Households with large panes, glass doors and balcony glazing want both faces of the glass cleaned without a ladder or leaning out. A consumer brand wants a window cleaning robot for them, built under contract and sold in the middle of the market. Cost matters, but a robot that falls or leaves streaks would cost the brand more.

The user fills it, sets it on an upright pane with one hand and presses a button. It travels over the whole pane by itself, wets and loosens dirt, and wipes the glass. It must notice both a raised window frame and the bare edge of a frameless pane. If the mains fails, it must stay where it is until someone fetches it. The wiping cloths come off without tools for washing. It works indoors and outdoors at 5 to 40 °C, with drips, household glass cleaner and sun, but not in rain.

The brand already buys the mains adapter and the safety rope, so their sizes are given.

| Item | Target or limit |
|---|---|
| Yearly volume | 50,000 |
| Overall size | at most 290 x 270 mm on the glass, 100 mm high |
| Mass without liquid | at most 1.7 kg |
| Supply (given) | 24 V, 72 W adapter; locking 5.5 x 2.1 mm barrel plug |
| Cleaning liquid carried | 90 g |
| Travel speed, also straight up | at least 50 mm/s |
| Hold on the pane after a mains failure | at least 20 minutes |
| Unwiped border along a straight frame | at most 10 mm |
| Safety rope (given) | 3 mm diameter |
| Carrying | one hand, four bare fingers, 95 mm across |

---

**Staying on the glass**

At the mass limit, with liquid, the robot weighs (1.7 + 0.09) x 9.81 = 17.6 N. That load runs along the pane, so only friction carries it. Magnets would need a second half behind the glass, which a balcony user can't place. I choose one vacuum chamber with a fan.

Two turning discs, up to 145 mm each within the 290 mm limit, could wipe and drive at once. But then all the grip comes from wet cloth. I separate the jobs: two rubber tracks inside the chamber, a wiping pad round it and a scrubbing strip in front.

The main pad is 198.5 x 240 mm with a window of 121.4 x 173.4 mm. If the pressure falls evenly across its border, the effective area is about 160 x 207 mm. At 2.8 kPa that gives 93 N. A 64 mm impeller at 21,000 rpm has a tip speed of 70 m/s; 1.2 x 70² is 5.9 kPa, and I count on about half of that. This remains to be tested.

A pad fixed to the chassis would take load from the tracks whenever its thickness varied. So the pad plate floats 2.6 mm on four springs, and an EPDM skirt closes the gap above it. The skirt's lip runs from 140 x 192 mm at its foot to 152 x 204 mm on the plate; counted to its middle, 146 x 198 mm, the vacuum puts 81 N on the chassis side. Pad springs, strip and edge probes take 12 N of that, and the tracks get about 68 N. The belts stand 1.5 mm inside the plane of the relaxed pad, so the pad always touches before they do.

**Climbing, and stopping without a brake**

My mass estimate is 1.49 kg, or 15.5 N with liquid. About 24 N presses on pad, strip and probes. At a friction of 0.8 they drag with 19 N, so climbing needs 35 N. The tracks grip with 0.8 x 68 = 54 N. With equal friction everywhere, it climbs as long as that friction stays above 15.5 / (68 - 24) = 0.35.

Each track has a 24 V brushed motor giving 8 mN m at 6,000 rpm. A spur train would need a brake to hold the robot still. A single-start worm with a lead angle of 4.9 degrees locks at rest, as its friction of 0.12 exceeds tan 4.9° = 0.086, but it passes only about half its power. The fan's vibration can bring that friction down to the running value of 0.08, so the lock isn't sure while the fan holds the robot. If it creeps in a test, the worm needs a smaller lead angle. The stages are 30, 40:12 and 20:10, or 200:1. With about a third of the torque surviving, a wheel gets 0.52 N m. It moves the belt 120 mm a turn, so each track pulls 0.52 x 2π / 0.12 = 27 N, and 54 N together. At 30 rpm the robot travels 60 mm/s.

The peak of 0.84 N m puts 105 N on the output gear's teeth, at a radius of 8 mm. With module 0.8, a 4.5 mm face and a tooth-form factor of about 0.3 that is 105 / (0.8 x 4.5 x 0.3) = 97 MPa, too much for acetal. The last two gears are therefore sintered steel, and the worm wheel stays acetal: its pinion sees 35 N, or 35 / (0.6 x 5.5 x 0.3) = 35 MPa at the peak, about half of acetal's yield strength. Its fatigue life must still be proved on a rig. The drive shaft is 7 mm hexagon bar, so its own section drives the wheels. It runs in oil-soaked sintered bushes. The belt is a stock T5 x 225 with a rubber facing. Each wheel is two like acetal halves pegged together through the belt, which gives flanges on both sides without an undercut.

Frames and covers of the track units are PA6-GF30, which keeps the gear centres in place. The right unit is the left one turned end for end, so one set of moulds makes 100,000 units a year.

**Wetting and scrubbing on three amperes**

The fan takes 2 A, the tracks 0.6 A, and the adapter gives 3 A. A pump would add a motor and hoses. Two 16 mm piezo mesh discs need 1.5 W each, and wicks feed them from two ABS tanks. Felt on the tank floor brings the liquid to the wick whichever way the robot points.

The strip moves across the travel, driven by a small motor through 12:60 teeth and a crank of 1.5 mm throw: 3 mm strokes, 20 times a second. The crank gives 9 mN m / 1.5 mm = 6 N against about 3 N of drag. An acetal slide covers the slots in the floor, so no seal rubs. Everything together draws 2.9 A. When a track pushes hard on a frame, strip and spray pause.

**Finding the end of the glass**

A bumper alone misses a frameless edge, and a downward sensor alone misses a frame. Each corner gets one unit for both. A sprung dome rides on the glass and drops 2 mm past its edge. A roller round it swings an arm 4 degrees when it brushes a frame. Either movement takes a vane out of one optical beam. A push exactly along the arm doesn't swing it, so the track encoders must report that stall.

**Shell, handle and leads**

Shell and chassis are 2 mm PC-ABS mouldings, joined by eight screws hidden under the pads. Their moulds pay at 50,000 a year; they ask for draft, even walls and features that follow the mould's opening. Only the chassis's curved rope outlet needs a slide there. The flat foam and rubber seals are die cut, and hard stops set their squeeze. The handle stands over the fan. Pulled off with the fan running, the robot loads it with about 93 N, so four screws go through cover and shell into it.

The rope runs through a steel tube of 5 mm bore, held between shell and chassis, and leaves by a slot below. Adapter and battery meet through diodes, so the fan runs on when the mains fails, until the battery is empty. Leads run over the fan in a comb, and loops let the shell stand beside the chassis while it is plugged in.

**Building and opening it**

Track units, fan, corners and tanks are built separately. Tracks, fan and corners go into the chassis first, then strip drive, skirt and pad plate, then battery and main board. The shell brings cover, handle, socket and tanks. Caps and pads go on last. For service, the pads peel off their hook tape, eight screws come out, and each track unit leaves with four more.

**Check against the brief**

- Size: met, 258 x 241 x 99 mm over rollers, probes and button, against 290 x 270 x 100 mm.
- Mass: met by estimate as drawn, 1.49 kg against 1.7 kg. The larger battery that the hold needs makes it 1.55 kg, close enough to the limit that it must be weighed.
- Supply: the socket takes the locking plug, but the current fits only by calculation. The budget has only 0.1 A spare while cleaning and next to none while the tracks push on a frame. The currents must be measured, and the fan's 2 A lowered if the sum exceeds 3 A.
- Liquid: to be tested. Each tank has room for about 45 ml. The hollow filler neck adds nearly 2 ml, about what the fibres of felt and wick take, so nothing is spare.
- Speed: 60 mm/s at rated motor speed; climbing on wet glass is to be tested.
- Hold: missed, and not safe yet. The energy is there only for a low fan speed: at 14,000 rpm the fan takes 48 x (2/3)³ = 14 W, and 7.4 Wh last 32 minutes. The pressure drops to 1.25 kPa and the force to 41 N, so the robot needs an average friction of 15.5 / 41 = 0.38. I expect about 19 N of grip on wet glass. This is the thinnest safety margin and must be tested first. It is only 1.2 times the weight, and a hanging load held by vacuum should have about twice: 31 N takes 1.25 x 31 / 19 = 2.0 kPa and 14 x (31 / 19)^1.5 = 29 W, or 9.7 Wh for 20 minutes. I allow 30% for age, cold and an incomplete charge, which makes 9.7 / 0.7 = 14 Wh. So before release the robot needs a battery of that size, with more cells for the higher fan speed. Built like the present 62 g pack, it weighs 62 x 14 / 7.4 = 117 g, and the mass limit allows the 55 g more. But in the same place it would be 12 x 14 / 7.4 = 23 mm high, 11 mm more than now, and only 3 mm is free under the main board. Its place, the number of cells and their charger must still be worked out; the model has the 7.4 Wh battery.
- Border: met. Allowing for the pads' rounded edges, 3 mm stays unwiped along the sides and 7 mm head-on, of the 10 mm allowed. Driving forward, only the strip gets that close, so the controller adds a pass along that frame, with the main pad's side 3 mm from it. In a window's corners the roller notches leave a patch of about 27 x 24 mm behind the main pad, and 24 x 33 mm ahead of the strip.
- Rope: fits; its hold in a fall is to be tested.
- Carrying: the width is met, 107 mm under the bridge for 95 mm of fingers. The opening is 29 mm high. A bridge 8 mm lower would leave only 21 mm, which is tight for thick fingers. To be tested with large hands.
- Edge and frame sensing, 5 to 40 °C, drips, sun and cleaner: to be tested.
- Whole pane without streaks: open. Spray rate, cloth and the controller's route must be settled in trials on dirty panes.
- Washable cloths: met, without tools.
- Volume: the processes suit 50,000 a year. Cost: not costed; parts, moulds and assembly must be priced before release.

design.py (build123d, millimetres) builds the pieces and their assembly, and ends with product, the parts list, where each made piece names the folder of its shop programs. Its other words: bodies: what moves as one, the first standing still; joins: how the copies of a body hold; joints: a tree, each at 0 in the pose drawn; stops: copies that meet at the end of a range; loops: pins that close a linkage; couples: gears, screws, belts and cables; followers: pushed along until they touch; rolls: how it runs on the floor; springs: their two ends; cables: drawn only; order: each copy with the way it comes from, and how far; show: about six seconds of the product at work; stands: false if it is held, hung or bolted down; mounted: what a wall, door or bench holds; along: threaded on before the wire is fixed; bends: pressed aside as the other moves; yearly: how many are made in a year; spec: the ratings, loads, sizes and flows of such a product; drives: what moves each axis; tools: tool points with their payload. Part 1 of 3:

FILE: design.py
"""Square window cleaning robot: one suction fan, two tracks, a vibrating mop, two atomisers and four corner probes.

Pieces are drawn in the robot's frame: x toward the button, y across the tracks, z away from the glass,
with z = 0 on the relaxed main pad. ROBOT stands that frame on an upright pane.
"""

import functools
import math

from build123d import *


ADD, CUT, KEEP = Mode.ADD, Mode.SUBTRACT, Mode.INTERSECT
SIDES = (1, -1)  # left, right

# Mouldings and screws
WALL, THIN, RIB = 2, 1.6, 1.2
DRAFT = 0.6
BOSS, PILOT, CLEAR = 6.2, 2.4, 3.2  # for 2.9 thread-forming screws
SMALL_BOSS, SMALL_PILOT, SMALL_CLEAR = 4.8, 1.8, 2.5  # for 2.2 thread-forming screws
HEAD_ROOM = 6.6
PRESS, SNUG, GRIP = 0.05, 0.02, 0.08  # GRIP: a press fit in unfilled plastic
RIDGE = (0.65, 0.35, 30)  # width, height and lean of the ridges that melt in ultrasonic welds

# Shell and chassis
LENGTH, WIDTH, CORNER_R, EDGE_R, SHELL_DRAFT = 251, 236, 13, 3.5, 1.5
BASE, FLOOR, SEAM, FLAT, TOP = 10, 12, 18, 49.5, 58.5
CONE_TOP_R, CONE_FOOT_R = 103.5, 138
COVER_R = 102
LEDGE = TOP - THIN
CEILING = LEDGE - WALL
WINDOW_R, WINDOW_Y, BEAM = 93, 78, 56  # lightening under the round cover
HOOKS, HOOK_Z = [(x, s * WINDOW_Y) for x in (-38, 38) for s in SIDES], 51.7
CASE_SCREWS = [(x, s * y) for x, y in ((114, 79), (58, 108), (-86, 108), (-114, 79)) for s in SIDES]  # under the pads
CASE_JOINT = 31
SOCKET, SOCKET_Z, SOCKET_THREAD, SOCKET_SEAT = (-95.5, 74.5), 52, 8, 6.7
ROPE, ROPE_NOTCH, ROPE_FLOOR, ROPE_SLOT_Z = (-117.8, -63), 12.6, 44, 14.5
ANCHOR_D, ANCHOR_WALL, ANCHOR_L, ANCHOR_Z, ANCHOR_SEAT = 7, 1, 21, 22.3, 8  # for a 3 mm rope
ROPE_WAY, ROPE_BEND = ANCHOR_D - 1.6, 6.5  # the elbow under the anchor
SOUND_HOLES = [(-120.4, y) for y in range(-8, 9, 4)]  # under the pad plate

# Handle
HANDLE_Z, FOOT, CROWN = 98, (192, 51), (166, 25)
HANDLE_LEAN = math.degrees(math.atan((FOOT[1] - CROWN[1]) / 2 / (HANDLE_Z - TOP)))
ARCH_X, ARCH_Z, ARCH_R, ARCH_LEAN, ARCH_BLEND = 56.5, 87.5, 6, 6, 3
TRIM, TRIM_PEGS, PEG_D = (160, 20.5), [(x, 0) for x in (-70, -18, 18, 44)], 3
TRIM_DATUM, TRIM_FLOAT = TRIM_PEGS[2], 0.5  # one peg places the trim; slots and a longer bed let the two mouldings differ in length
DECK = HANDLE_Z - THIN
HANDLE_SCREWS = [(x, s * 13.5) for x in (-67, 67) for s in SIDES]
ARCH_LIP, BRIDGE_ROOM, LINER_SCREWS, LINER_TOP = 4.3, 22.6, [(-35, 0), (35, 0)], ARCH_Z + 3.2
BUTTON_X, BUTTON_D, KEY_H, KEY_TRAVEL = 68.3, 15, 4.3, 0.25
KEY_PITCH, EYE_PITCH = 1.6, 2  # of the wire pads
KEY_BOARD, KEY_BOARD_TOP, KEY_SCREWS, KEY_LEAD = (-8, 13.6, 7.3), 89, [(10.5, s * 4.2) for s in SIDES], (0, -4.6)  # about the button
LEAD_HOLE, LEAD_SLOT = (BUTTON_X + KEY_LEAD[0], KEY_LEAD[1]), (13, 6.5)  # the lead's plug passes it

# Pads and their carriers
PAD_T, PAD_W, PAD_REAR, PAD_FRONT, PAD_NOTCH = 5, 240, -127, 71.5, (-105, 99.5)
PILE_T, PAD_EDGE = 1, 2.5  # the microfibre cover, and its rounded edge
CHAMBER_X, CHAMBER, CHAMBER_R = -24, (121.4, 173.4), 4.5
COLLAR, COLLAR_R, COLLAR_Z = (118, 170), 3.5, 5
PLATE_TOP, PLATE_TRAVEL = 6.8, 2.6
BED = 0.3  # depth of the beds that place glued seals
# The skirt seals half way across the pad's border, so that the vacuum loads the tracks and not the pad
SKIRT, SKIRT_R, SKIRT_FOOT, SKIRT_LIP, SKIRT_T = (140, 192), 12, 4, 6, 0.85
PLATE_POSTS, POST_D, CUP_TOP = [(CHAMBER_X + x, s * 60) for x in (82, -82) for s in SIDES], 6, 26
PLATE_SPRING = dict(outer=8, wire=0.5, length=CUP_TOP - WALL - PLATE_TOP)
TAPE, TAPE_BED = (70, 16, 0.8), 0.6  # only the hooks stand proud of the bed, and sink into the loops of the pad's back
PAD_TAPES = [(-14, 102, 0), (-14, -102, 0), (54, 0, 90), (-104, 0, 90)]
MOP_REAR, MOP_FRONT, MOP_W, MOP_NOTCH, MOP_PAD_Z = 78, 125, 234, (107.5, 90.5), 0.5
CARRIER_Z, MOP_FLOAT = MOP_PAD_Z + PAD_T, 2.2
CARRIER_TOP = CARRIER_Z + WALL
MOP_X = 101
MOP_TAPES = [(92, 70, 90), (92, -70, 90)]

# Mop drive
MOP_MODULE, MOP_TEETH, THROW = 0.5, (12, 60), 1.5
CRANK = (MOP_X, -6)
MOP_MOTOR = (MOP_X, CRANK[1] + MOP_MODULE * sum(MOP_TEETH) / 2)
CRANK_BEARING, CRANK_BEARING_Z = (8, 16, 5), 14.5  # 688
CRANK_Z, CRANK_FACE, BRACKET_Z = 20.5, 4, 27.5
BRACKET_SCREWS = [(MOP_X + x, y) for x in (-11, 11) for y in (-23, 27)]
CRANK_PIN_TOP, CRANK_PIN_L, KNURL_D, KNURL_L = BRACKET_Z + WALL + 3, 20, 3.2, 7
YOKE = (CRANK_BEARING[1] + 2 * THROW + 1, CRANK_BEARING[1] + 0.2)
SLIDE, SLIDE_TOP = (145, 14), FLOOR + WALL
GUIDES, GUIDE_D, GUIDE_Z, GUIDE_FLANGE = [(MOP_X, s * 36) for s in SIDES], 8, 16.4, SLIDE_TOP + 0.2
MOP_POSTS, MOP_POST_TOP, MOP_BUSH = [(MOP_X, s * 63) for s in SIDES], 15, 8.8
MOP_SPRINGS, MOP_CUP_TOP = [(MOP_X, s * 52) for s in SIDES], 19.4
MOP_SPRING = dict(outer=6, wire=0.4, length=MOP_CUP_TOP - RIB - CARRIER_TOP)
MOTOR_D, MOTOR_SHAFT, MOTOR_NOSE, MOTOR_HOLES = 24.4, 2, 6.4, 17
MOP_MOTOR_L, TRACK_MOTOR_L = 18.5, 30.8

# Tracks: x along the belt, y away from the glass, z outward from the belt's middle
TRACK_X, TRACK_Y = -22, 68
BELT_PITCH, BELT_TEETH, WHEEL_TEETH = 5, 45, 24  # T5 x 225 timing belt, DIN 7721
BELT_W, BELT_T, BELT_TOOTH = 15, 3.8, 1.2  # a back of 1 with the cords, and a facing of 2.8
AXLE_X, AXLE_Y = BELT_PITCH * (BELT_TEETH - WHEEL_TEETH) / 4, 24
WHEEL_R, FLANGE_D, HUB_Z, HUB_SEAT = 18.7, 42.4, 10.3, 8
WHEEL_PEG, WHEEL_PEG_R = 3, 11
GLASS = AXLE_Y - WHEEL_R - BELT_T  # where the pane lies while the robot works
WELL, WELL_Y, WELL_TOP, FRAME_T = (105, 25), 13, 47.5, 1.8
WELL_Z = WELL[1] / 2
FRAME_Z = WELL_Z + FRAME_T
# Gearbox, 30 x 40/12 x 20/10 = 200 to 1
OUT_MODULE, OUT_TEETH, MID_MODULE, MID_TEETH, WORM_TEETH = 0.8, (10, 20), 0.6, (12, 40), 30
SHIFT, BACKLASH, WORM_BACKLASH, WORM_D, WORM_L, WORM_FACE = 0.3, 0.1, 0.14, 7, 7, 4
WORM_NECK, WORM_HUB, WORM_END, GRUB_Z = 5.2, 10, 13.8, 11.9
WORM_LEAD = math.pi * MID_MODULE
WORM_HELIX = math.degrees(math.atan(MID_MODULE / WORM_D))
OUT_AT = (-AXLE_X, AXLE_Y)
MID_ANGLE, WORM_ANGLE = 20, -11
OUT_Z, MID_Z, WORM_Z, SPLIT_Z, GEARBOX_TOP = 15.8, 21.1, 27, 29, 36
GEARBOX, GEARBOX_X = (83, 39.2), 3.5
MOTOR_X, MOTOR_REACH, VENT_X, VENT = 13, 14.5, 4, (1.7, 3.1)
SHAFT_D, SHAFT_END, SHAFT_HEX, SHAFT_FLAT, PIN_D, PIN_L, PIN_Z, IDLER_PIN_L = 5, 4, 7, 2, 3, 20, 14.3, 30
MID_PIN_Z, MID_SEATS = 11.9, (OUT_Z - 1.7, WORM_Z + 1.3)  # the middle gear's axle, and the faces under its two bushes' flanges
SHAFT_Z = (-FRAME_Z, OUT_Z + 0.5, MID_Z - 0.4)  # tip, end of the flat, top
GEAR_BORE, MID_BORE, WORM_BORE, JOURNAL = (SHAFT_D + 0.1, SHAFT_FLAT + 0.05), PIN_D + 0.1, MOTOR_SHAFT + 0.02, SHAFT_END - 0.04
MAIN_JOURNAL, MID_AXLE = SHAFT_D - 0.02, PIN_D - 0.01  # they run in sintered bushes, DIN 1850-3, whose bores are H7 when pressed in
WELL_SCREWS, WELL_R, WELL_GAP = [(s * x, y) for x, y in ((50.1, 45.1), (57.4, 27.5)) for s in SIDES], 20, 1
GEARBOX_SCREWS = [(-30.5, 45), (4, 46), (23, 19.5), (36, 19.5)]
EAR_Y, EAR_T, EAR_Z, FRAME_EAR_X, COVER_EAR_X = 19, 3, 20, 55.5, 40

# Fan
FAN, GRILLE_D, GRILLE_Z, GRILLE_HOLE, GRILLE_PITCH = (-17, 0), 70, 7.5, 2.2, 4
FAN_MOUNTS = [(22.5, 25.5), (-61, -21.5), (60, -12)]
# Housing and impeller
VOLUTE, VOLUTE_R, VOLUTE_Z, VOLUTE_TOP = (-20.5, 2), 41.5, 15, 28.5
FAN_PILLARS = [*FAN_MOUNTS, (-47, 39), (5, -36), (68, 20)]
SLIT_X, SLIT = 77.5, (5, 60)
IMPELLER_R, EYE_R, BLADES = 32, 16, 9
SHROUD_Z, BLADE_Z, HUB_FACE, FAN_SEAT_Z = 18, 19.4, 22, 27
SEAL_SEAT, MOUNT_TOP, PILLAR_STEP = 14, 14.2, 22.8
COMB_X, COMB_Z, COMB_SLOTS = -4, (45, 53), (-30.5, -19, -10.5, 12, 21.5, 29, 37.5)
FAN_H, FAN_D, FAN_HOLES, FAN_SHAFT, FAN_TURN, BELL_HOLES = 19.2, 27.9, 16, 5, 45, 8.5  # outer-rotor motor
FAN_BASE_Z = FAN_SEAT_Z + FAN_H
TAP, TAP_TOP = (-79.5, 17), 19
SWITCH, SWITCH_Z, SWITCH_EARS, SWITCH_TRAVEL, KNOB, LABEL = (27.5, -34.5), 17.5, 10.5, 2, 6.4, (17.5, -34.5)
GATE, GATE_TOP = (KNOB + 0.6, KNOB + SWITCH_TRAVEL + 0.6), SWITCH_Z - 1

# Corners: x outward along the diagonal, origin on the probe
PROBE_X, PROBE_Y = 121, 112.5
ROLLER_D, ROLLER_Z, ROLLER_TOP = 16.4, 6, 13.7
TIP_D, TIP_Z, TIP_TOP, PROBE_TRAVEL = 12.4, -0.5, 5.2, 4
TIP_NOSE, TIP_RAMP = 6, 28  # the dome's flank is a ramp that rides back over the edge of a pane
TOWER_D, TOWER_Z, TOWER_TOP = 12, 14, 21
HOOD_R, HOOD_X, HOOD_Z, HOOD_TOP = 6.4, -0.4, 21.5, 31
# Inside the corners
STEM_D, STEM_L, STEM_Z, STEM_SEAT = 2.5, 22, TIP_Z + 1.2, 2.5
FLAG_Z, FLAG_W, GLIDE = STEM_Z + STEM_L - STEM_SEAT, 4.6, 0.15  # GLIDE: play of stem, flag and pivot
SLEEVE_D, SLEEVE_NECK, SLEEVE_NOSE, SLEEVE_Z = 8, 7, 5, STEM_Z + STEM_SEAT + PROBE_TRAVEL + 0.2
SPRING_FLOOR, SPRING_ROOF = 2.2, TIP_TOP + PROBE_TRAVEL
PIVOT_X, PIVOT_D, PIVOT_TOP, SWING = -32, 5.7, 30, 4
ARM_W, ARM_Z, ARM_TOP = 8, 16.8, 19.5
SPRING_X, SEAT_Y, ARM_SPRING_Z, FIN, STOP_X, STOP = -16.5, 4.5, 14.5, (1.4, 1.8), -11, (3, 5)
STOP_Y = ARM_W / 2 / math.cos(math.radians(SWING)) + (STOP_X - PIVOT_X) * math.tan(math.radians(SWING))
# The vane covers the 0.5 beam to 0.6 each way; the play adds up to 0.45, and a bump moves it 1.5
VANE, VANE_X, VANE_TOP = (2, 1.7), -10, 29.5
EYE_BOARD_Z, EYE_SCREWS, EYE_LEAD = 38, [(-27, s * 9) for s in SIDES], (-31, 0)
ARM_SPRING = dict(outer=4, wire=0.5, length=2 * SEAT_Y)
PROBE_SPRING = dict(outer=6, wire=0.35, length=SPRING_ROOF - SPRING_FLOOR)

# Spray
FILLER_R, FILLER_ANGLE, POCKET, POCKET_Z = 117.5, 37, (41.5, 24), 51.2
NECK, NECK_Z, CAP, CAP_T = (37.5, 20), 52, (32, 14.6), 2.4
PLUG_X, PLUG_D, TETHER_X, TETHER_D = 3.5, 9, -9.5, 3
NOZZLE_Y, NOZZLE_Z, NOZZLE_PANEL, NOZZLE_TOP, DISH = 45.5, 29, 39, 41.5, (26.5, 19)
# Tanks, 45 ml each
TANK, TANK_Z, TANK_TOP, TANK_FRONT = [(66, 35.5), (109.5, 35.5), (109.5, 72), (91, 90.5), (66, 90.5)], 20, 46, 109.5
TANK_SCREWS, TANK_VENT, TANK_REST = [(60.5, 86), (100, 30.5)], (76, 46), (84, 78)
TANK_RIM, NECK_LAND = TANK_TOP - RIDGE[1], TANK_TOP + THIN + 0.3
SPIGOT_D, SPIGOT_X, WICK_D, WICK_L = 11, 116.4, 7, 50
MESH_D, MESH_T, MESH_X, SEAT_D, SEAT_X, SEAT_FLOOR = 16, 0.8, 118.4, 18.5, 113, 119.2
LEAD_GAP, MESH_PADS = 3, 6.5  # the way for the atomiser's leads, and the radius of their solder spots

# Electrics
BATTERY, BATTERY_X, BATTERY_Z = (32, 66, 12), -100, 13.3
STRAP_Z, STRAP_SCREWS = BATTERY_Z + BATTERY[2], [(BATTERY_X, s * 39) for s in SIDES]
BOARD, BOARD_X, BOARD_Z, BOARD_T = (48, 100), -93, 32, 1.6
BOARD_TOP = BOARD_Z + BOARD_T
BOARD_SCREWS = [(x, s * 45.5) for x in (-88, -112.5) for s in SIDES]
GAUGE = (-98.5, TAP[1])
PLUGS = {  # x, y, turn, pins, pitch
    "fan": (-73, 0, 90, 3, 2.5), "right spray": (-73, -10.5, 90, 2, 2), "front right": (-73, -18.5, 90, 3, 2),
    "right track": (-73, -30.5, 90, 6, 2), "switch": (-73, -42.5, 90, 2, 2.5), "button": (-73, 12, 90, 4, 2),
    "mop": (-73, 21.5, 90, 2, 1.5), "left spray": (-73, 29, 90, 2, 2), "front left": (-73, 37.5, 90, 3, 2),
    "left track": (-86, 39, 0, 6, 2), "rear left": (-79, 46.5, 0, 3, 2), "inlet": (-100.3, 45.5, 0, 4, 2.5),
    "rear right": (-98, -46.5, 0, 3, 2), "battery": (-82.5, -36.5, 90, 3, 2.5),
}
PLUG_H = {1.5: 5.6, 2: 8, 2.5: 9.8}  # by pitch: JST ZH, PH and XH
PLUG_BODY = {1.5: (3, 3.5), 2: (3.9, 4.5), 2.5: (4.9, 5.75)}  # length beyond the row of pins, depth


def polar(centre, r, angle):
    return centre[0] + r * math.cos(math.radians(angle)), centre[1] + r * math.sin(math.radians(angle))


MID_AT = polar(OUT_AT, OUT_MODULE * sum(OUT_TEETH) / 2, MID_ANGLE)
WORM_WHEEL_AT = polar(MID_AT, MID_MODULE * sum(MID_TEETH) / 2, WORM_ANGLE)
MOTOR_Y = WORM_WHEEL_AT[1] + (MID_MODULE * WORM_TEETH + WORM_D) / 2
WORM_X = WORM_WHEEL_AT[0] - WORM_L / 2

# Places in the robot's frame
ROBOT = Pos(0, 0, PROBE_Y + ROLLER_D / 2) * Rot(90, 0, 0)
TRACKS = [Plane((TRACK_X, s * TRACK_Y, 0), x_dir=(-s, 0, 0), z_dir=(0, s, 0)).location for s in SIDES]
CORNERS = [Pos(x * PROBE_X, y * PROBE_Y) * Rot(0, 0, math.degrees(math.atan2(y, x))) for x, y in ((1, 1), (1, -1), (-1, 1), (-1, -1))]
FILLERS = [Rot(0, 0, s * FILLER_ANGLE) * Pos(FILLER_R, 0) * Rot(0, 0, -90) for s in SIDES]
NOZZLES = [Plane((0, s * NOZZLE_Y, NOZZLE_Z), x_dir=(0, 1, 0), z_dir=(1, 0, 0)).location for s in SIDES]
FRAME_EARS = [(s * FRAME_EAR_X, EAR_Y, EAR_Z) for s in SIDES]
COVER_EARS = [(s * COVER_EAR_X, EAR_Y, -EAR_Z) for s in SIDES]


def spots_of(frames, points):
    """Points of a repeated unit, as x and y in the robot's frame."""
    return [tuple((frame * Pos(*point)).position)[:2] for frame in frames for point in points]


def around(centre, offsets):
    return [(centre[0] + x, centre[1] + y) for x, y in offsets]


TRACK_SCREWS = spots_of(TRACKS, FRAME_EARS + COVER_EARS)
SWITCH_SCREWS = around(SWITCH, [(0, s * SWITCH_EARS) for s in SIDES])
FAN_MOTOR_SCREWS = [polar(FAN, FAN_HOLES / 2, FAN_TURN + 90 * k) for k in range(4)]
MOP_MOTOR_SCREWS = around(MOP_MOTOR, [(s * MOTOR_HOLES / 2, 0) for s in SIDES])


# ---------------------------------------------------------------- sketches and features


def oblong(size, r=0, spots=((0, 0),), turn=0, grow=0):
    with BuildSketch() as s:
        with Locations(*spots):
            if r:
                RectangleRounded(size[0] + 2 * grow, size[1] + 2 * grow, r + grow, rotation=turn)
            else:
                Rectangle(size[0] + 2 * grow, size[1] + 2 * grow, rotation=turn)
    return s.sketch


def stadium(size, spots=((0, 0),), turn=0, grow=0):
    with BuildSketch() as s:
        with Locations(*spots):
            SlotOverall(size[0] + 2 * grow, size[1] + 2 * grow, rotation=turn)
    return s.sketch


def discs(spots, d):
    with BuildSketch() as s:
        with Locations(*spots):
            Circle(d / 2)
    return s.sketch


def hexagon(flats):
    with BuildSketch() as s:
        RegularPolygon(flats / 2, 6, major_radius=False)
    return s.sketch


def outline(points, r=0):
    """A closed polygon. A point's third value, or else r, rounds its corner."""
    area = sum(a[0] * b[1] - b[0] * a[1] for a, b in zip(points, [*points[1:], points[0]]))
    with BuildSketch() as s:
        Polygon(*[p[:2] for p in (points if area > 0 else points[::-1])], align=None)
        for p in points:
            if radius := p[2] if len(p) > 2 else r:
                fillet(s.vertices().sort_by_distance((p[0], p[1], 0))[0], radius)
    return s.sketch


def both_sides(points):
    """The left half of an outline, followed by its mirror image."""
    return [*points, *[(p[0], -p[1], *p[2:]) for p in reversed(points)]]


def grown(sketch, amount):
    with BuildSketch() as s:
        add(sketch)
        offset(amount=amount, kind=Kind.INTERSECTION)
    return s.sketch


def ring(outer, inner):
    with BuildSketch() as s:
        add(outer)
        add(inner, mode=CUT)
    return s.sketch


def web(a, b, thickness):
    """A rib's outline from one point to another."""
    return oblong((math.dist(a, b), thickness), spots=[((a[0] + b[0]) / 2, (a[1] + b[1]) / 2)], turn=math.degrees(math.atan2(b[1] - a[1], b[0] - a[0])))


def drafted(sketch, z0, z1, lean=0.0):
    """Solids that have the sketch's size at z0 and whose walls lean in toward z1."""
    solids = [Solid.extrude(face.moved(Pos(0, 0, z0)), (0, 0, z1 - z0)) for face in sketch.faces()]
    if not lean:
        return solids
    return [s.draft([f for f in s.faces() if abs(f.normal_at().Z) < 0.5], Plane((0, 0, z0), z_dir=(0, 0, z1 - z0)), lean) for s in solids]


def prism(sketch, z0, z1, lean=0.0, mode=ADD):
    """Feature: a drafted extrusion."""
    add(drafted(sketch, z0, z1, lean), mode=mode)


def cones(spots, d, z0, z1, lean=0.0):
    """Round solids, d across at z0, that lean in toward z1."""
    r, h = d / 2, abs(z1 - z0)
    planes = [Plane((x, y, z0), x_dir=(1, 0, 0), z_dir=(0, 0, z1 - z0)) for x, y in spots]
    return [Solid.make_cone(r, r - h * math.tan(math.radians(lean)), h, p) if lean else Solid.make_cylinder(r, h, p) for p in planes]


def boss(spots, d, tip, root, lean=DRAFT, mode=ADD):
    """Feature: bosses that are d across at the tip and widen toward the root."""
    add(cones(spots, d, tip, root, -lean), mode=mode)


def hole(spots, d, mouth, end, lean=0.0):
    """Feature: holes that are d across at the mouth."""
    add(cones(spots, d, mouth, end, lean), mode=CUT)


def lead_in(spots, d, mouth, way, size=0.3):
    """Feature: the chamfer at the mouth of holes that run from there up (1) or down (-1)."""
    add(cones(spots, d + 2 * size, mouth, mouth + way * (size + 0.1), 45), mode=CUT)


def pilot(spots, mouth, end, d=PILOT):
    """Feature: cored holes for thread-forming screws."""
    hole(spots, d, mouth, end, 0.55)
    lead_in(spots, d, mouth, math.copysign(1, end - mouth))


def turned(points, r=0, mode=ADD):
    """Feature: a profile of (radius, z) points revolved about z."""
    revolve(outline(points, r).moved(Plane.XZ.location), Axis.Z, mode=mode)


def gear(module, teeth, shift=0.0, backlash=BACKLASH):
    """Involute outline of 20 degrees, with a tooth on +x."""
    pitch, angle = module * teeth / 2, math.radians(20)
    base, tip, root = pitch * math.cos(angle), pitch + module * (1 + shift), pitch - module * (1.25 - shift)
    thick = module * (math.pi / 2 + 2 * shift * math.tan(angle)) - backlash

    def half(r):
        roll = math.acos(min(base / r, 1))
        return math.degrees(thick / (2 * pitch) + math.tan(angle) - angle - math.tan(roll) + roll)

    low, step = max(base, root), 360 / teeth
    flank = (low, (2 * low + tip) / 3, tip)
    edges = []
    for k in range(teeth):
        rise = [polar((0, 0), r, k * step - half(r)) for r in flank]
        fall = [polar((0, 0), r, k * step + half(r)) for r in flank[::-1]]
        gap = [polar((0, 0), root, k * step + half(low)), polar((0, 0), root, (k + 1) * step - half(low))]
        if root < base:
            gap = [fall[-1], *gap, polar((0, 0), low, (k + 1) * step - half(low))]
        edges += [Edge.make_three_point_arc(*rise), Edge.make_line(rise[-1], fall[0]), Edge.make_three_point_arc(*fall)]
        edges += [Edge.make_line(a, b) for a, b in zip(gap, gap[1:])]
    return Face(Wire(edges))


def meshed(turn, teeth, toward, other):
    """Angle of the gear with other teeth that lies in the direction toward from one that stands at turn."""
    return toward + 180 + 180 / other - (turn - toward) * teeth / other


def d_bore(d, flat):
    with BuildSketch() as s:
        Circle(d / 2)
        with Locations((flat + d / 2, 0)):
            Rectangle(d, d, mode=CUT)
    return s.sketch


def cut_from_sheet(thickness, edge, *holes):
    """A flat soft piece. Its edge and each hole is a diameter, or a list of corners with their radii."""
    with BuildPart() as flat:
        with BuildSketch():
            for shape, mode in ((edge, ADD), *[(shape, CUT) for shape in holes]):
                if isinstance(shape, list):
                    add(outline(shape), mode=mode)
                else:
                    Circle(shape / 2, mode=mode)
        extrude(amount=thickness)
    return flat.part


def inset_corners(points, by):
    """The corners of a square-cornered outline, moved in by so much."""
    turn = math.copysign(1, sum(a[0] * b[1] - b[0] * a[1] for a, b in zip(points, [*points[1:], points[0]])))
    moved = []
    for before, (x, y, r), after in zip([points[-1], *points], points, [*points[1:], points[0]]):
        a, b = Vector(x - before[0], y - before[1]).normalized(), Vector(after[0] - x, after[1] - y).normalized()
        moved.append((x - turn * by * (a.Y + b.Y), y + turn * by * (a.X + b.X), r - turn * by * a.cross(b).Z))
    return moved


def corners(size, r, grow=0, x=0):
    return both_sides([(x + s * (size[0] / 2 + grow), size[1] / 2 + grow, r + grow) for s in SIDES])


def arch_band(inner, outer):
    """The corners of a band round a track's well, about the line of its axles."""
    low, high = WELL_Y - AXLE_Y, WELL_TOP - AXLE_Y
    outside, inside = ([(-x, low, 0), (-x, high + grow, WELL_R + grow), (x, high + grow, WELL_R + grow), (x, low, 0)] for x, grow in ((WELL[0] / 2 + g, g) for g in (outer, inner)))
    return [*outside, *inside[::-1]]


def tank_floor(inset):
    """The corners of the left tank's floor, about its nozzle."""
    slant = inset * math.tan(math.radians(22.5))
    moves = ((inset, inset), (-inset, inset), (-inset, -slant), (-slant, -inset), (inset, -inset))
    return [(x + dx, round(y + dy - NOZZLE_Y, 2), 5 - inset) for (x, y), (dx, dy) in zip(TANK, moves)]


def plan(inset=0.0):
    return oblong((LENGTH, WIDTH), CORNER_R, grow=-inset)


ORIGIN = [(0, 0)]

# Pieces of felt, foam and rubber sheet: thickness, edge, holes; the pads' covers have edge and holes only
MAIN_PAD = both_sides([(PAD_FRONT, PAD_W / 2, 4), (PAD_NOTCH[0], PAD_W / 2, 4.5), (*PAD_NOTCH, 15), (PAD_REAR, PAD_NOTCH[1], 4)]), corners(CHAMBER, CHAMBER_R, x=CHAMBER_X)
MOP_PAD = both_sides([(MOP_FRONT, MOP_NOTCH[1], 2.8), (*MOP_NOTCH, 9), (MOP_NOTCH[0], MOP_W / 2, 2.8), (MOP_REAR, MOP_W / 2, 2.8)]),
MAIN_CORE = PAD_T - PILE_T, inset_corners(MAIN_PAD[0], PILE_T), inset_corners(MAIN_PAD[1], -PILE_T)
MOP_CORE = PAD_T - PILE_T, inset_corners(MOP_PAD[0], PILE_T)
# Seals and cushions, drawn as cut: a hard stop squeezes each foam by about a third and each rubber by a fifth
NECK_SEAL = 2, corners(NECK, NECK[1] / 2 - 0.5, 3), corners(NECK, NECK[1] / 2 - 0.5)
TRACK_GASKET = 2, corners(WELL, 1, 3.5), corners(WELL, 1)
WELL_SEAL = 1.5, arch_band(-1.3, 1.8)
SWITCH_SEAL = 1.5, corners(GATE, 1, 3.1), corners(GATE, 1)
FAN_SEAL = 3, GRILLE_D + 5, GRILLE_D - 2
DUCT_SEAL = 3, corners(SLIT, 1, 3.5), corners(SLIT, 1)
FAN_MOUNT = 1, 11, 4.8
NOZZLE_RING = 1, 17.6, 10
TANK_FELT = 5, tank_floor(1.9)
BATTERY_PAD = 2, corners(BATTERY[:2], 3, -1)


# ---------------------------------------------------------------- shell and handle


@functools.cache
def skin(inset=0):
    """The shell's outer body, or with an inset the room inside it."""
    fall = (TOP - FLAT) / (CONE_FOOT_R - CONE_TOP_R)
    crown, flat = (CEILING if inset else TOP), FLAT - inset
    with BuildPart() as body:
        turned([(0, 0), (180, 0), (180, flat), (CONE_FOOT_R, flat, 30 + inset), (CONE_FOOT_R - (crown - flat) / fall, crown, 3), (0, crown)])
        prism(plan(inset), SEAM, TOP + 5, SHELL_DRAFT, KEEP)
        walls = [f for f in body.faces() if abs(f.normal_at().Z) < 0.1]
        rim = [e for f in walls for e in f.edges() if e.bounding_box().min.Z > flat - 1]
        fillet(rim, EDGE_R - inset)
    return body.part


@functools.cache
def hood(inset=0):
    """The cowl over a corner probe."""
    r = HOOD_R - inset
    with BuildPart() as cowl:
        turned([(0, HOOD_Z), (r, HOOD_Z), (r - 0.3, HOOD_TOP - inset, r - 1), (0, HOOD_TOP - inset)])
    return cowl.part.moved(Pos(HOOD_X, 0))


def shell_notches():
    """Openings in the shell's lower edge: two for the nozzle plates, four for the corner arms."""
    panels = oblong((60, NOZZLE_PANEL + 0.6), spots=[(LENGTH / 2 + 26, s * NOZZLE_Y) for s in SIDES])
    return [*drafted(panels, SEAM - 1, NOZZLE_TOP + RIDGE[1], DRAFT), *cones(spots_of(CORNERS, ORIGIN), TOWER_D + 5.6, SEAM - 1, HOOD_Z, DRAFT)]


def cover_windows():
    with BuildSketch() as s:
        Circle(WINDOW_R)
        Rectangle(LENGTH, 2 * WINDOW_Y, mode=KEEP)
        Rectangle(LENGTH, BEAM, mode=CUT)
        fillet(s.vertices(), 5)
    return s.sketch


def socket_seat(grow=0):
    """The flat round the socket; its bank runs out in two points where the flat meets the shell's slope."""
    r, spread = SOCKET_SEAT + grow, math.radians(17)
    apex, reach = -r / math.sin(spread), 12
    half = (reach - apex) * math.tan(spread)
    return outline([(apex, 0, r), (reach, -half), (reach, half)]).moved(Pos(*SOCKET) * Rot(0, 0, math.degrees(math.atan2(SOCKET[1], SOCKET[0]))))


def rope_notch(grow=0):
    return stadium((30, ROPE_NOTCH), [(ROPE[0] - 10, ROPE[1])], grow=grow)


@functools.cache
def shell_room():
    """The shell's hollow, less the pads, bosses and ribs that stand in it."""
    tank_screws = [(x, s * y) for x, y in TANK_SCREWS for s in SIDES]
    with BuildPart() as room:
        add(skin(WALL))
        with Locations(*FILLERS):
            prism(stadium(POCKET, grow=1.3), POCKET_Z - WALL, TOP, -25, CUT)
        prism(socket_seat(1), SOCKET_Z - WALL, TOP, -42, CUT)
        prism(rope_notch(WALL), ROPE_FLOOR - WALL, TOP, -1, CUT)
        # Upper socket of the rope anchor, joined to the rear wall
        boss([ROPE], ANCHOR_D + 3.6, ANCHOR_Z + ANCHOR_L - ANCHOR_SEAT, ROPE_FLOOR, mode=CUT)
        prism(oblong((6, 7), spots=[(ROPE[0] - 4, ROPE[1])]), ANCHOR_Z + ANCHOR_L - ANCHOR_SEAT, ROPE_FLOOR, -DRAFT, CUT)
        boss(CASE_SCREWS, BOSS, CASE_JOINT, TOP, mode=CUT)
        boss(tank_screws, BOSS, TANK_TOP + THIN, TOP, mode=CUT)
        prism(oblong((12, THIN), spots=[(x, y + math.copysign(THIN / 2 + 0.15, y)) for x, y in HOOKS]), HOOK_Z, TOP, -DRAFT, CUT)
    return room.part


def make_top_shell():
    with BuildPart() as shell:
        add(skin())
        with Locations(*CORNERS):
            add(hood())
        add(shell_room(), mode=CUT)
        with Locations(*CORNERS):
            add(hood(RIB), mode=CUT)
        add(shell_notches(), mode=CUT)
        hole(ORIGIN, 2 * COVER_R + 0.4, TOP + 1, LEDGE)
        prism(cover_windows(), CEILING - 1, TOP, mode=CUT)
        hole(HANDLE_SCREWS, CLEAR, TOP, CEILING - 1)
        prism(stadium(LEAD_SLOT, [LEAD_HOLE]), TOP, CEILING - 1, mode=CUT)
        with Locations(*FILLERS):
            prism(stadium(POCKET), POCKET_Z, TOP + 1, -25, CUT)
            prism(stadium(NECK, grow=0.3), POCKET_Z - 3, TOP, mode=CUT)
        prism(socket_seat(), SOCKET_Z, TOP, -42, CUT)
        hole([SOCKET], SOCKET_THREAD + 0.2, TOP, SOCKET_Z - 3)
        prism(rope_notch(), ROPE_FLOOR, TOP, -1, CUT)
        boss([ROPE], ANCHOR_D + 2.6, ROPE_FLOOR + 1, ROPE_FLOOR, 10)  # rim that the rope runs over
        hole([ROPE], ANCHOR_D - 1.4, ROPE_FLOOR + 1, ROPE_FLOOR - 3)
        lead_in([ROPE], ANCHOR_D - 1.4, ROPE_FLOOR + 1, -1, 0.7)
        hole([ROPE], ANCHOR_D + 0.3, ANCHOR_Z + ANCHOR_L - ANCHOR_SEAT, ANCHOR_Z + ANCHOR_L + 0.3, DRAFT)
        lead_in([ROPE], ANCHOR_D + 0.3, ANCHOR_Z + ANCHOR_L - ANCHOR_SEAT, 1, 0.5)
        for x, y in CASE_SCREWS:
            pilot([(x, y)], CASE_JOINT, FLAT - WALL + (3.5 if math.hypot(x, y) < 130 else 0))
        pilot([(x, s * y) for x, y in TANK_SCREWS for s in SIDES], TANK_TOP + THIN, TOP - 2.3)
    return shell.part


def make_round_cover():
    with BuildPart() as cover:
        turned([(0, LEDGE), (COVER_R, LEDGE), (COVER_R, TOP, 0.4), (0, TOP)])
        hole(HANDLE_SCREWS, CLEAR, TOP, LEDGE)
        prism(stadium(LEAD_SLOT, [LEAD_HOLE]), TOP, LEDGE, mode=CUT)
        # Four hooks catch under the shell's ribs
        hook = outline([(-1.25, LEDGE), (-1.1, HOOK_Z - 1.5), (-0.2, HOOK_Z - 1.5), (0.7, HOOK_Z - 0.3), (0.7, HOOK_Z), (-0.1, HOOK_Z), (-0.1, LEDGE)])
        for x, y in HOOKS:
            with BuildPart() as barb:
                extrude(hook.moved(Plane((x, y, 0), x_dir=(0, y, 0), z_dir=(y, 0, 0)).location), 5, both=True)
                prism(oblong((8, 6), spots=[(x, y)]), LEDGE, HOOK_Z - 2, 1, KEEP)
    return cover.part


@functools.cache
def handle_body(inset=0):
    """The handle's outer body before the arch is cut, or with an inset the room inside it."""
    with BuildPart() as body:
        prism(stadium(FOOT, grow=-1.1 * inset), TOP, DECK - WALL if inset else HANDLE_Z, HANDLE_LEAN)
        if not inset:
            fillet(body.edges().group_by(Axis.Z)[-1], 0.8)
    return body.part


@functools.cache
def handle_arch(grow=0):
    """The opening for the fingers, 29 high."""
    slope = math.tan(math.radians(ARCH_LEAN))
    foot, head = ARCH_X + slope + grow, ARCH_X - slope * (ARCH_Z + grow - TOP) + grow
    with BuildPart() as arch:
        opening = outline([(-foot, TOP - 1), (foot, TOP - 1), (head, ARCH_Z + grow, ARCH_R + grow), (-head, ARCH_Z + grow, ARCH_R + grow)])
        extrude(opening.moved(Plane.XZ.location), 60, both=True)
    return arch.part


def make_handle():
    key_screws = around((BUTTON_X, 0), KEY_SCREWS)
    peg_hole, slots = PEG_D + 0.15, [peg for peg in TRIM_PEGS if peg != TRIM_DATUM]
    with BuildPart() as room:
        add(handle_body(WALL))
        prism(oblong((2 * (ARCH_X + THIN), 60)), TOP - 1, HANDLE_Z, -DRAFT, CUT)  # leaves a lip round the arch for its blend
        add(handle_body(ARCH_LIP))
        prism(oblong((2 * (ARCH_X + 4), BRIDGE_ROOM)), TOP, DECK - WALL, 0.5)
        boss(HANDLE_SCREWS, BOSS, TOP - 1, HANDLE_Z, mode=CUT)
        boss(LINER_SCREWS, SMALL_BOSS, LINER_TOP, HANDLE_Z, mode=CUT)
        boss(key_screws, SMALL_BOSS, KEY_BOARD_TOP, HANDLE_Z, mode=CUT)
    with BuildPart() as handle:
        add(handle_body())
        add(handle_arch(), mode=CUT)
        fillet([e for e in handle.edges() if abs(e.center().X) < ARCH_X and abs(e.center().Y) > 10 and TOP + 1 < e.center().Z < ARCH_Z + 1], ARCH_BLEND)
        add(room.part, mode=CUT)
        prism(stadium((TRIM[0] + TRIM_FLOAT, TRIM[1]), grow=0.15), DECK, HANDLE_Z + 1, mode=CUT)
        hole([(BUTTON_X, 0)], BUTTON_D + 1.9, HANDLE_Z, DECK - WALL - 0.5)
        hole([TRIM_DATUM], peg_hole, HANDLE_Z, DECK - WALL - 0.5)
        prism(stadium((peg_hole + 2 * TRIM_FLOAT, peg_hole), slots), DECK - WALL - 0.5, HANDLE_Z, mode=CUT)
        pilot(HANDLE_SCREWS, TOP, 84)
        pilot(LINER_SCREWS, LINER_TOP, HANDLE_Z, SMALL_PILOT)
        pilot(key_screws, KEY_BOARD_TOP, DECK - 1.2, SMALL_PILOT)
    return handle.part


def make_handle_liner():
    # Closes the inside of the arch
    with BuildPart() as liner:
        add(handle_arch(THIN))
        add(handle_arch(), mode=CUT)
        add(handle_body(ARCH_LIP + 0.1).moved(Pos(0, 0, 0.1)), mode=KEEP)
        prism(oblong((2 * (ARCH_X - 10), RIB), spots=[(0, s * 6.5) for s in SIDES]), ARCH_Z + THIN, ARCH_Z + THIN + 4, DRAFT)  # ribs
        boss(LINER_SCREWS, 7.4, LINER_TOP, ARCH_Z + THIN, 3)
        hole(LINER_SCREWS, 4.8, ARCH_Z, LINER_TOP - 1.4, 2)
        hole(LINER_SCREWS, SMALL_CLEAR, ARCH_Z, LINER_TOP)
    return liner.part


def make_handle_trim():
    with BuildPart() as trim:
        prism(stadium(TRIM), DECK, HANDLE_Z)
        chamfer(trim.edges().group_by(Axis.Z)[-1], 0.2)
        boss(TRIM_PEGS, PEG_D, DECK - 2.8, DECK, 0)
        chamfer(trim.edges().group_by(Axis.Z)[0], 0.4)
        hole([(BUTTON_X, 0)], BUTTON_D + 0.4, HANDLE_Z, DECK)
    return trim.part


def make_button():
    r, stem = BUTTON_D / 2, KEY_BOARD_TOP + KEY_H
    with BuildPart() as button:
        turned([(0, stem), (1.4, stem), (1.5, DECK + 0.3), (r - 1.3, DECK + 0.3), (r - 1.2, DECK - 1.5), (r + 0.7, DECK - 1.5), (r + 0.7, DECK - 0.4),
                (r, DECK - 0.4), (r, HANDLE_Z + 0.1, 0.3), (0, HANDLE_Z + 0.1)])
    return button.part


# ---------------------------------------------------------------- chassis


def chassis_corners():
    """The room in which each roller swings."""
    return cones(spots_of(CORNERS, ORIGIN), ROLLER_D + 5.4, BASE - 1, SEAM + 1, 1)


def rope_slot():
    return drafted(oblong((40, 9), spots=[(-LENGTH / 2 - 17.8, ROPE[1])]), SEAM + 1, ROPE_SLOT_Z, 1)


def rope_elbow():
    """The way under the anchor: its curved floor steers the rope's end out of the slot."""
    back, top = ROPE[0] + ROPE_WAY / 2, ROPE_SLOT_Z + ROPE_BEND + 0.1
    side = outline([(-LENGTH, ROPE_SLOT_Z), (back, ROPE_SLOT_Z, ROPE_BEND), (back, top), (-LENGTH, top)])
    return Solid.extrude(side.faces()[0].moved(Pos(0, ROPE[1] - ROPE_WAY / 2) * Plane.XZ.location), (0, ROPE_WAY, 0))


def rope_coring():
    return drafted(oblong((9, 6), 1, [(ROPE[0] - 1.2, ROPE[1])]), BASE, ROPE_SLOT_Z - THIN, 1)


def grille_holes():
    steps = [GRILLE_PITCH * k for k in range(-7, 8)]
    return around(FAN, [(x, y) for x in steps for y in steps if math.hypot(x, y) < GRILLE_D / 2 - 5.5])


def spring_cradle():
    """Holds an arm's spring preloaded; the arm's fins pass through the slots in its ends, and two ribs stop the swing."""
    spot, d, top = [(SPRING_X, 0)], ARM_SPRING["outer"], ARM_Z - 0.3
    pocket = oblong((d + 0.4, 2 * SEAT_Y), spots=spot)
    with BuildPart(mode=Mode.PRIVATE) as cradle:
        prism(oblong((d + 3, 2 * SEAT_Y + 3.6), spots=spot), FLOOR, top, DRAFT)
        prism(oblong(STOP, spots=[(STOP_X - STOP[0] / 2, s * (STOP_Y + STOP[1] / 2)) for s in SIDES]), FLOOR, ARM_TOP, DRAFT)
        prism(pocket, ARM_SPRING_Z - d / 2, top, -0.5, CUT)
        prism(pocket, top - 0.4, top, -40, CUT)
        prism(oblong((FIN[0] + 1, 6), spots=[(SPRING_X, s * (SEAT_Y + 2)) for s in SIDES]), FLOOR, top, -0.5, CUT)
    return cradle.part

def make_chassis():
    pivots, eye_posts = spots_of(CORNERS, [(PIVOT_X, 0)]), spots_of(CORNERS, EYE_SCREWS)
    wells, chamber = [(TRACK_X, s * TRACK_Y) for s in SIDES], [(CHAMBER_X, 0)]
    with BuildPart() as chassis:
        prism(plan(), SEAM, BASE, 1)
        prism(plan(WALL), SEAM, FLOOR, 1, CUT)
        add(chassis_corners(), mode=CUT)
        # Lower socket of the rope anchor, tied to the wall, a spring cup and a screw well
        socket_top = ANCHOR_Z + ANCHOR_SEAT
        prism(oblong((6, 12), spots=[(ROPE[0] - 3.2, ROPE[1])]), FLOOR, SEAM, DRAFT)
        add(rope_slot(), mode=CUT)
        boss([ROPE], ANCHOR_D + 3.4, socket_top, FLOOR)
        for spots, thickness in ((PLATE_POSTS, 4), (CASE_SCREWS, WALL)):
            prism(web(ROPE, min(spots, key=lambda p: math.dist(p, ROPE)), thickness), FLOOR, CUP_TOP - WALL - 0.5, DRAFT)
        hole([ROPE], ANCHOR_D + 0.3, socket_top, ANCHOR_Z, DRAFT)
        hole([ROPE], ROPE_WAY - 0.2, ANCHOR_Z, ROPE_SLOT_Z + ROPE_BEND)
        add([rope_elbow(), *rope_coring()], mode=CUT)
        hole(SOUND_HOLES, 2.5, BASE, FLOOR)
        # Ribs that centre the shell
        for top, inset in ((SEAM, 1.5), (SEAM + 2.5, WALL + 0.3)):
            with BuildSketch(mode=Mode.PRIVATE) as ribs:
                add(oblong((RIB, WIDTH), spots=[(x, 0) for x in (-70, -10, 42, 80)]))
                add(oblong((LENGTH, RIB), spots=[(0, y) for y in (-90, -14, 14, 90)]))
                add(ring(plan(inset), plan(6)), mode=KEEP)
            prism(ribs.sketch, FLOOR, top, DRAFT)
        # Suction chamber: collar, grille boss, track openings, switch and label
        prism(ring(oblong(COLLAR, COLLAR_R, chamber), oblong(COLLAR, COLLAR_R, chamber, grow=-WALL)), BASE, COLLAR_Z, DRAFT)
        boss([FAN], GRILLE_D - 6, GRILLE_Z, BASE, 50)
        boss([FAN], GRILLE_D - 8.5, GRILLE_Z + WALL, FLOOR, 48, CUT)
        prism(oblong(WELL, spots=wells), BASE, FLOOR, mode=CUT)
        prism(oblong(WELL, spots=wells, grow=1), BASE, BASE + 1.2, 45, CUT)
        prism(oblong((10, 13), spots=[LABEL]), BASE, BASE + 0.4, mode=CUT)
        prism(oblong(GATE, 1, [SWITCH], grow=WALL), GATE_TOP, FLOOR, -DRAFT)
        prism(oblong(GATE, 1, [SWITCH]), GATE_TOP, BASE, -DRAFT, CUT)
        prism(oblong(SLIT, 1, [(SLIT_X, 0)]), BASE, FLOOR, mode=CUT)
        # Beds for skirt and track gaskets, ribs that keep the floor flat under the vacuum, and rests for the tanks
        prism(ring(oblong(SKIRT, SKIRT_R, chamber, grow=0.2), oblong(SKIRT, SKIRT_R, chamber, grow=-SKIRT_FOOT - 0.2)), BASE, BASE + BED, mode=CUT)
        prism(oblong(WELL, 1, wells, grow=3.8), FLOOR, FLOOR - BED, mode=CUT)
        rear, front, side = TRACK_X - COVER_EAR_X - 6.5, TRACK_X + COVER_EAR_X, TRACK_Y - EAR_Z
        for a, b in (((rear, -side - THIN / 2), (rear, side + THIN / 2)), *[((rear, s * side), (front, s * side)) for s in SIDES]):
            prism(web(a, b, THIN), FLOOR, SEAM, DRAFT)
        prism(oblong((28, THIN), spots=[(TANK_REST[0], s * TANK_REST[1]) for s in SIDES]), FLOOR, TANK_Z - 0.2, DRAFT)
        # Screw wells and spring cups, open toward the glass
        for spots, bore, top, through in ((CASE_SCREWS, HEAD_ROOM, CASE_JOINT, CLEAR), (PLATE_POSTS, PLATE_SPRING["outer"] + 1.4, CUP_TOP, POST_D + 0.5)):
            boss(spots, bore + 2 * THIN - 0.4, top, FLOOR)
            hole(spots, bore, BASE, top - WALL, DRAFT)
            hole(spots, through, BASE, top)
        boss(FAN_MOUNTS, 9.6, MOUNT_TOP, FLOOR, 3)
        boss(FAN_MOUNTS, FAN_MOUNT[2], VOLUTE_Z, MOUNT_TOP, 0)
        hole(FAN_MOUNTS, 6.2, BASE, VOLUTE_Z - 2.5, 3)
        hole(FAN_MOUNTS, CLEAR, BASE, VOLUTE_Z)
        # Posts for the units
        for spots, top in ((TRACK_SCREWS, EAR_Y), (BRACKET_SCREWS, BRACKET_Z), (STRAP_SCREWS, STRAP_Z), (BOARD_SCREWS, BOARD_Z)):
            boss(spots, BOSS, top, FLOOR)
            pilot(spots, top, max(top - 9.5, FLOOR - 0.4))
            if top > BRACKET_Z - 1:
                hole(spots, 3, BASE, top - 11, DRAFT)
        boss(SWITCH_SCREWS, SMALL_BOSS, SWITCH_Z, FLOOR)
        pilot(SWITCH_SCREWS, SWITCH_Z, BASE + 1, SMALL_PILOT)
        boss([TAP], 3.2, TAP_TOP, FLOOR)
        hole([TAP], 1.2, BASE, TAP_TOP)
        pocket = oblong(BATTERY[:2], 2, [(BATTERY_X, 0)], grow=0.4)
        prism(ring(grown(pocket, RIB + 0.1), pocket), FLOOR, SEAM - 1, DRAFT)
        # Mop: posts for the guides, and two slots, which the slide covers, for the carrier's posts and springs
        boss(GUIDES, SMALL_BOSS, GUIDE_Z, FLOOR, 0.5)
        pilot(GUIDES, GUIDE_Z, FLOOR - 1.1, SMALL_PILOT)
        between = [(MOP_X, (post[1] + spring[1]) / 2) for post, spring in zip(MOP_POSTS, MOP_SPRINGS)]
        prism(stadium((math.dist(MOP_POSTS[0], MOP_SPRINGS[0]) + MOP_BUSH + 2 * THROW, MOP_BUSH), between, 90, 0.5), BASE, FLOOR, mode=CUT)
        # Corners: pivot, the spring's cradle, stops and posts for the sensor board
        boss(pivots, PIVOT_D, PIVOT_TOP, FLOOR, 0.5)
        pilot(pivots, PIVOT_TOP, PIVOT_TOP - 7.5)
        hole(pivots, 3, BASE, PIVOT_TOP - 9, DRAFT)
        with Locations(*CORNERS):
            add(spring_cradle())
        boss(eye_posts, SMALL_BOSS + 0.2, EYE_BOARD_Z, FLOOR)
        pilot(eye_posts, EYE_BOARD_Z, EYE_BOARD_Z - 6.5, SMALL_PILOT)
        hole(eye_posts, 3, BASE, EYE_BOARD_Z - 8, DRAFT)
        hole(grille_holes(), GRILLE_HOLE, GRILLE_Z, GRILLE_Z + WALL)
    return chassis.part


def make_rope_anchor():
    """The rope is led down this tube, out of the slot under it, and tied to itself."""
    with BuildPart() as anchor:
        boss(ORIGIN, ANCHOR_D, ANCHOR_L, 0, 0)
        hole(ORIGIN, ANCHOR_D - 2 * ANCHOR_WALL, 0, ANCHOR_L)
    return anchor.part


def make_battery_strap():
    with BuildPart() as strap:
        prism(stadium((2 * STRAP_SCREWS[0][1] + 9, 10), [(BATTERY_X, 0)], 90), STRAP_Z, STRAP_Z + WALL)
        prism(oblong((RIB, BATTERY[1]), spots=[(BATTERY_X + 3 * s, 0) for s in SIDES]), STRAP_Z + WALL, STRAP_Z + WALL + 1.5, 1)
        hole(STRAP_SCREWS, CLEAR, STRAP_Z, STRAP_Z + WALL)
    return strap.part


def make_battery_pad():
    return cut_from_sheet(*BATTERY_PAD)


def make_switch_seal():
    return cut_from_sheet(*SWITCH_SEAL)


# ---------------------------------------------------------------- pads


def tape_beds(tapes, z):
    return [s for x, y, turn in tapes for s in drafted(oblong(TAPE[:2], 2, [(x, y)], turn, 0.3), z, z + TAPE_BED)]


def pad_body(shape, inset=0):
    """A pad's outer body, or with an inset the room of its core."""
    edge, *holes = shape
    with BuildPart() as body:
        with BuildSketch(Plane.XY.offset(inset)):
            add(outline(inset_corners(edge, inset)))
            for window in holes:
                add(outline(inset_corners(window, -inset)), mode=CUT)
        extrude(amount=PAD_T)
        fillet(body.edges().group_by(Axis.Z)[0], PAD_EDGE - inset)
    return body.part


def pad_cover(shape):
    """Microfibre, drawn round the core's edge and sewn to it."""
    with BuildPart() as cover:
        add(pad_body(shape))
        add(pad_body(shape, PILE_T), mode=CUT)
    return cover.part


def make_main_pad():
    return pad_cover(MAIN_PAD)


def make_mop_pad():
    return pad_cover(MOP_PAD)


def make_main_pad_core():
    return cut_from_sheet(*MAIN_CORE)


def make_mop_pad_core():
    return cut_from_sheet(*MOP_CORE)


def make_pad_plate():
    edge = outline(both_sides([(PAD_FRONT - 1, PAD_W / 2 - 1.5, 4), (-108, PAD_W / 2 - 1.5, 3), (-108, 102, 11), (PAD_REAR + 1, 102, 3)]))
    with BuildPart() as plate:
        prism(edge, PAD_T, BASE - PLATE_TRAVEL)
        prism(grown(edge, -THIN), PLATE_TOP, BASE, mode=CUT)  # the rim that is left is the inner stop
        prism(oblong(CHAMBER, CHAMBER_R, [(CHAMBER_X, 0)], grow=-0.9), PAD_T, BASE, mode=CUT)
        hole([p for p in CASE_SCREWS if p[0] < PAD_FRONT], 7.5, PAD_T, BASE)
        add(tape_beds(PAD_TAPES, PAD_T), mode=CUT)
        boss(PLATE_POSTS, POST_D - 0.1, CUP_TOP, PLATE_TOP, 0.5)
        pilot(PLATE_POSTS, CUP_TOP, CUP_TOP - 8)
        hole(PLATE_POSTS, 3, PAD_T, CUP_TOP - 9.5, DRAFT)
    return plate.part


def make_skirt():
    # Its foot is glued to the chassis; the air outside presses its lip onto the pad plate
    lip, land, top = PLATE_TOP - 0.3, PLATE_TOP + 0.2, BASE + BED
    lean = math.degrees(math.atan(SKIRT_LIP / (top - land)))
    with BuildPart() as skirt:
        prism(oblong(SKIRT, SKIRT_R, grow=SKIRT_LIP), lip, land)
        prism(oblong(SKIRT, SKIRT_R, grow=SKIRT_LIP), land, top, lean)
        prism(oblong(SKIRT, SKIRT_R, grow=SKIRT_LIP - SKIRT_T), lip, top - SKIRT_T, lean, CUT)
        prism(oblong(SKIRT, SKIRT_R, grow=-SKIRT_FOOT), lip, top, mode=CUT)
    return skirt.part


# ---------------------------------------------------------------- vibrating mop


def make_mop_carrier():
    half = MOP_W / 2 - 1.5
    with BuildPart() as carrier:
        prism(outline(both_sides([(MOP_FRONT - 1.5, 100, 2), (MOP_NOTCH[0], 100, 9), (MOP_NOTCH[0], half, 2), (MOP_REAR + 1, half, 2)])), CARRIER_Z, CARRIER_TOP)
        # Ribs that end the float, posts, and pegs for the springs
        prism(oblong((RIB, 180), spots=[(MOP_X - 18, 0), (MOP_X + 20, 0)]), CARRIER_TOP, BASE - MOP_FLOAT)
        boss(MOP_POSTS, POST_D - 0.1, MOP_POST_TOP, CARRIER_TOP, 0.5)
        pilot(MOP_POSTS, MOP_POST_TOP, CARRIER_TOP - 0.3)
        boss(MOP_SPRINGS, MOP_SPRING["outer"] - 1.4, CARRIER_TOP + 1.2, CARRIER_TOP, 10)
        hole([p for p in CASE_SCREWS if p[0] > PAD_FRONT], 7.5, CARRIER_Z, BASE)
        add(tape_beds(MOP_TAPES, CARRIER_Z), mode=CUT)
    return carrier.part


def make_mop_slide():
    # It shuttles on the dry side of the floor; the carrier floats on it
    cup, bore = MOP_SPRING["outer"] + 0.7, POST_D + 0.2
    with BuildPart() as slide:
        prism(stadium(SLIDE, [(MOP_X, 0)], 90), FLOOR, SLIDE_TOP)
        prism(oblong(YOKE, 5, [CRANK], grow=THIN + 0.2), FLOOR, CRANK_BEARING_Z + CRANK_BEARING[2], DRAFT)
        prism(oblong(YOKE, 5, [CRANK]), FLOOR, CRANK_Z, -0.5, CUT)
        prism(stadium((GUIDE_D + 2 * THROW + 1.2, GUIDE_D + 0.25), GUIDES, 90), FLOOR, SLIDE_TOP, mode=CUT)
        boss(MOP_SPRINGS, cup + 2 * RIB, MOP_CUP_TOP, SLIDE_TOP)
        hole(MOP_SPRINGS, cup, FLOOR, MOP_CUP_TOP - RIB, 1)
        boss(MOP_POSTS, MOP_BUSH, MOP_POST_TOP, BASE + 0.3, 0)
        hole(MOP_POSTS[:1], bore, BASE, MOP_POST_TOP)
        prism(stadium((bore + 0.5, bore), MOP_POSTS[1:], 90), BASE, MOP_POST_TOP, mode=CUT)  # takes up the difference in shrinkage
    return slide.part


def make_mop_guide():
    r, bore, z = GUIDE_D / 2, SMALL_BOSS / 2 + 0.1, GUIDE_FLANGE
    with BuildPart() as guide:
        turned([(bore + 0.05, FLOOR + 0.1), (r - 0.3, FLOOR + 0.1), (r, FLOOR + 0.4), (r, z), (r + 3, z), (r + 3, z + 1.4), (r, z + 1.4), (r, GUIDE_Z + 1.3),
                (SMALL_CLEAR / 2, GUIDE_Z + 1.3), (SMALL_CLEAR / 2, GUIDE_Z), (bore, GUIDE_Z)])
    return guide.part


def make_mop_spring():
    return coil(**MOP_SPRING)


def make_mop_bracket():
    top, edge = BRACKET_Z + WALL, oblong((30, 58), 4, [(MOP_X, 2)])
    with BuildPart() as bracket:
        prism(edge, BRACKET_Z, top)
        boss([CRANK], 7, CRANK_Z + CRANK_FACE + 0.8, BRACKET_Z, 0)
        boss([CRANK], 7, CRANK_PIN_TOP, top, 0)
        hole([CRANK], KNURL_D - 0.03, CRANK_Z, CRANK_PIN_TOP)  # the knurl's crests stand 0.1 higher and cut in
        lead_in([CRANK], KNURL_D, CRANK_PIN_TOP, -1)
        hole([MOP_MOTOR], MOTOR_NOSE + 1.2, BRACKET_Z, top)
        hole(MOP_MOTOR_SCREWS, 2.2, BRACKET_Z, top)
        hole(BRACKET_SCREWS, CLEAR, BRACKET_Z, top)
    return bracket.part


def make_crank_gear():
    top, shoulder = CRANK_Z + CRANK_FACE, CRANK_BEARING_Z + CRANK_BEARING[2]
    with BuildPart() as crank:
        prism(gear(MOP_MODULE, MOP_TEETH[1], -SHIFT), CRANK_Z, top)
        hole(ORIGIN, 25, top, CRANK_Z + WALL, 2)
        boss(ORIGIN, 6.5, top + 0.6, CRANK_Z + WALL, 0)
        boss([(THROW, 0)], 9.6, shoulder, CRANK_Z, 0)
        boss([(THROW, 0)], CRANK_BEARING[0] + 0.08, CRANK_BEARING_Z - 0.3, shoulder, 0)
        chamfer(crank.edges().group_by(Axis.Z)[0], 0.3)
        hole(ORIGIN, PIN_D + 0.15, CRANK_BEARING_Z - 1, top + 1)
    return crank.part


def crank_pin_profile():
    """Head, knurled seat and shank; z = 0 lies under the head."""
    r, seat = PIN_D / 2, KNURL_D / 2
    return [(0, -CRANK_PIN_L), (r - 0.3, -CRANK_PIN_L), (r, 0.3 - CRANK_PIN_L), (r, -KNURL_L), (seat, 0.3 - KNURL_L), (seat, 0), (2.6, 0), (2.6, 0.9), (2.3, 1.2), (0, 1.2)]


def make_crank_pin():
    with BuildPart() as pin:
        turned(crank_pin_profile())
    return pin.part


def make_mop_pinion():
    with BuildPart() as pinion:
        prism(gear(MOP_MODULE, MOP_TEETH[0], SHIFT), CRANK_Z - 0.5, CRANK_Z + CRANK_FACE + 0.5)
        hole(ORIGIN, MOTOR_SHAFT - 2 * PRESS, CRANK_Z - 1, BRACKET_Z)
        lead_in(ORIGIN, MOTOR_SHAFT, CRANK_Z + CRANK_FACE + 0.5, -1)
    return pinion.part


# ---------------------------------------------------------------- track units


def gearbox_plan(inset=0.0):
    return oblong(GEARBOX, 6, [(GEARBOX_X, WELL_Y + GEARBOX[1] / 2)], grow=-inset)


def well_side():
    return outline([(-61, WELL_Y), (61, WELL_Y), (61, WELL_TOP + 2.2, 8), (-61, WELL_TOP + 2.2, 8)])


def well_arch(grow, bottom):
    x, y = WELL[0] / 2 + grow, WELL_TOP + grow
    return outline([(-x, bottom), (x, bottom), (x, y, WELL_R + grow), (-x, y, WELL_R + grow)])


def ears(places, root):
    """Feature: forked feet that stand out from a wall at root."""
    way, spots = math.copysign(1, root), [(x, y + EAR_T / 2) for x, y, _ in places]
    prism(oblong((9, EAR_T + 0.1), spots=spots), root, way * (EAR_Z + 4), 0.5)
    prism(oblong((CLEAR + 0.2, 6), spots=spots), way * (EAR_Z + 4), way * (EAR_Z - CLEAR / 2 - 0.1), 1, CUT)


@functools.cache
def motor_bed():
    """The room of the track motor's can and nose, half in the frame and half in the gear cover."""
    with BuildPart() as bed:
        with Locations(Plane((MOTOR_X, MOTOR_Y, SPLIT_Z), z_dir=(1, 0, 0)).location):
            boss(ORIGIN, MOTOR_D, 0, 40, 0)
            boss(ORIGIN, MOTOR_NOSE + 0.2, -4, 0, 0)
        for s in SIDES:  # a nib in each half keys the can by its vent
            nib = oblong(VENT, spots=[(MOTOR_X + VENT_X, MOTOR_Y)], grow=-0.08)
            prism(nib, SPLIT_Z + s * (MOTOR_D / 2 + 1), SPLIT_Z + s * (MOTOR_D / 2 - 1), mode=CUT)
    return bed.part
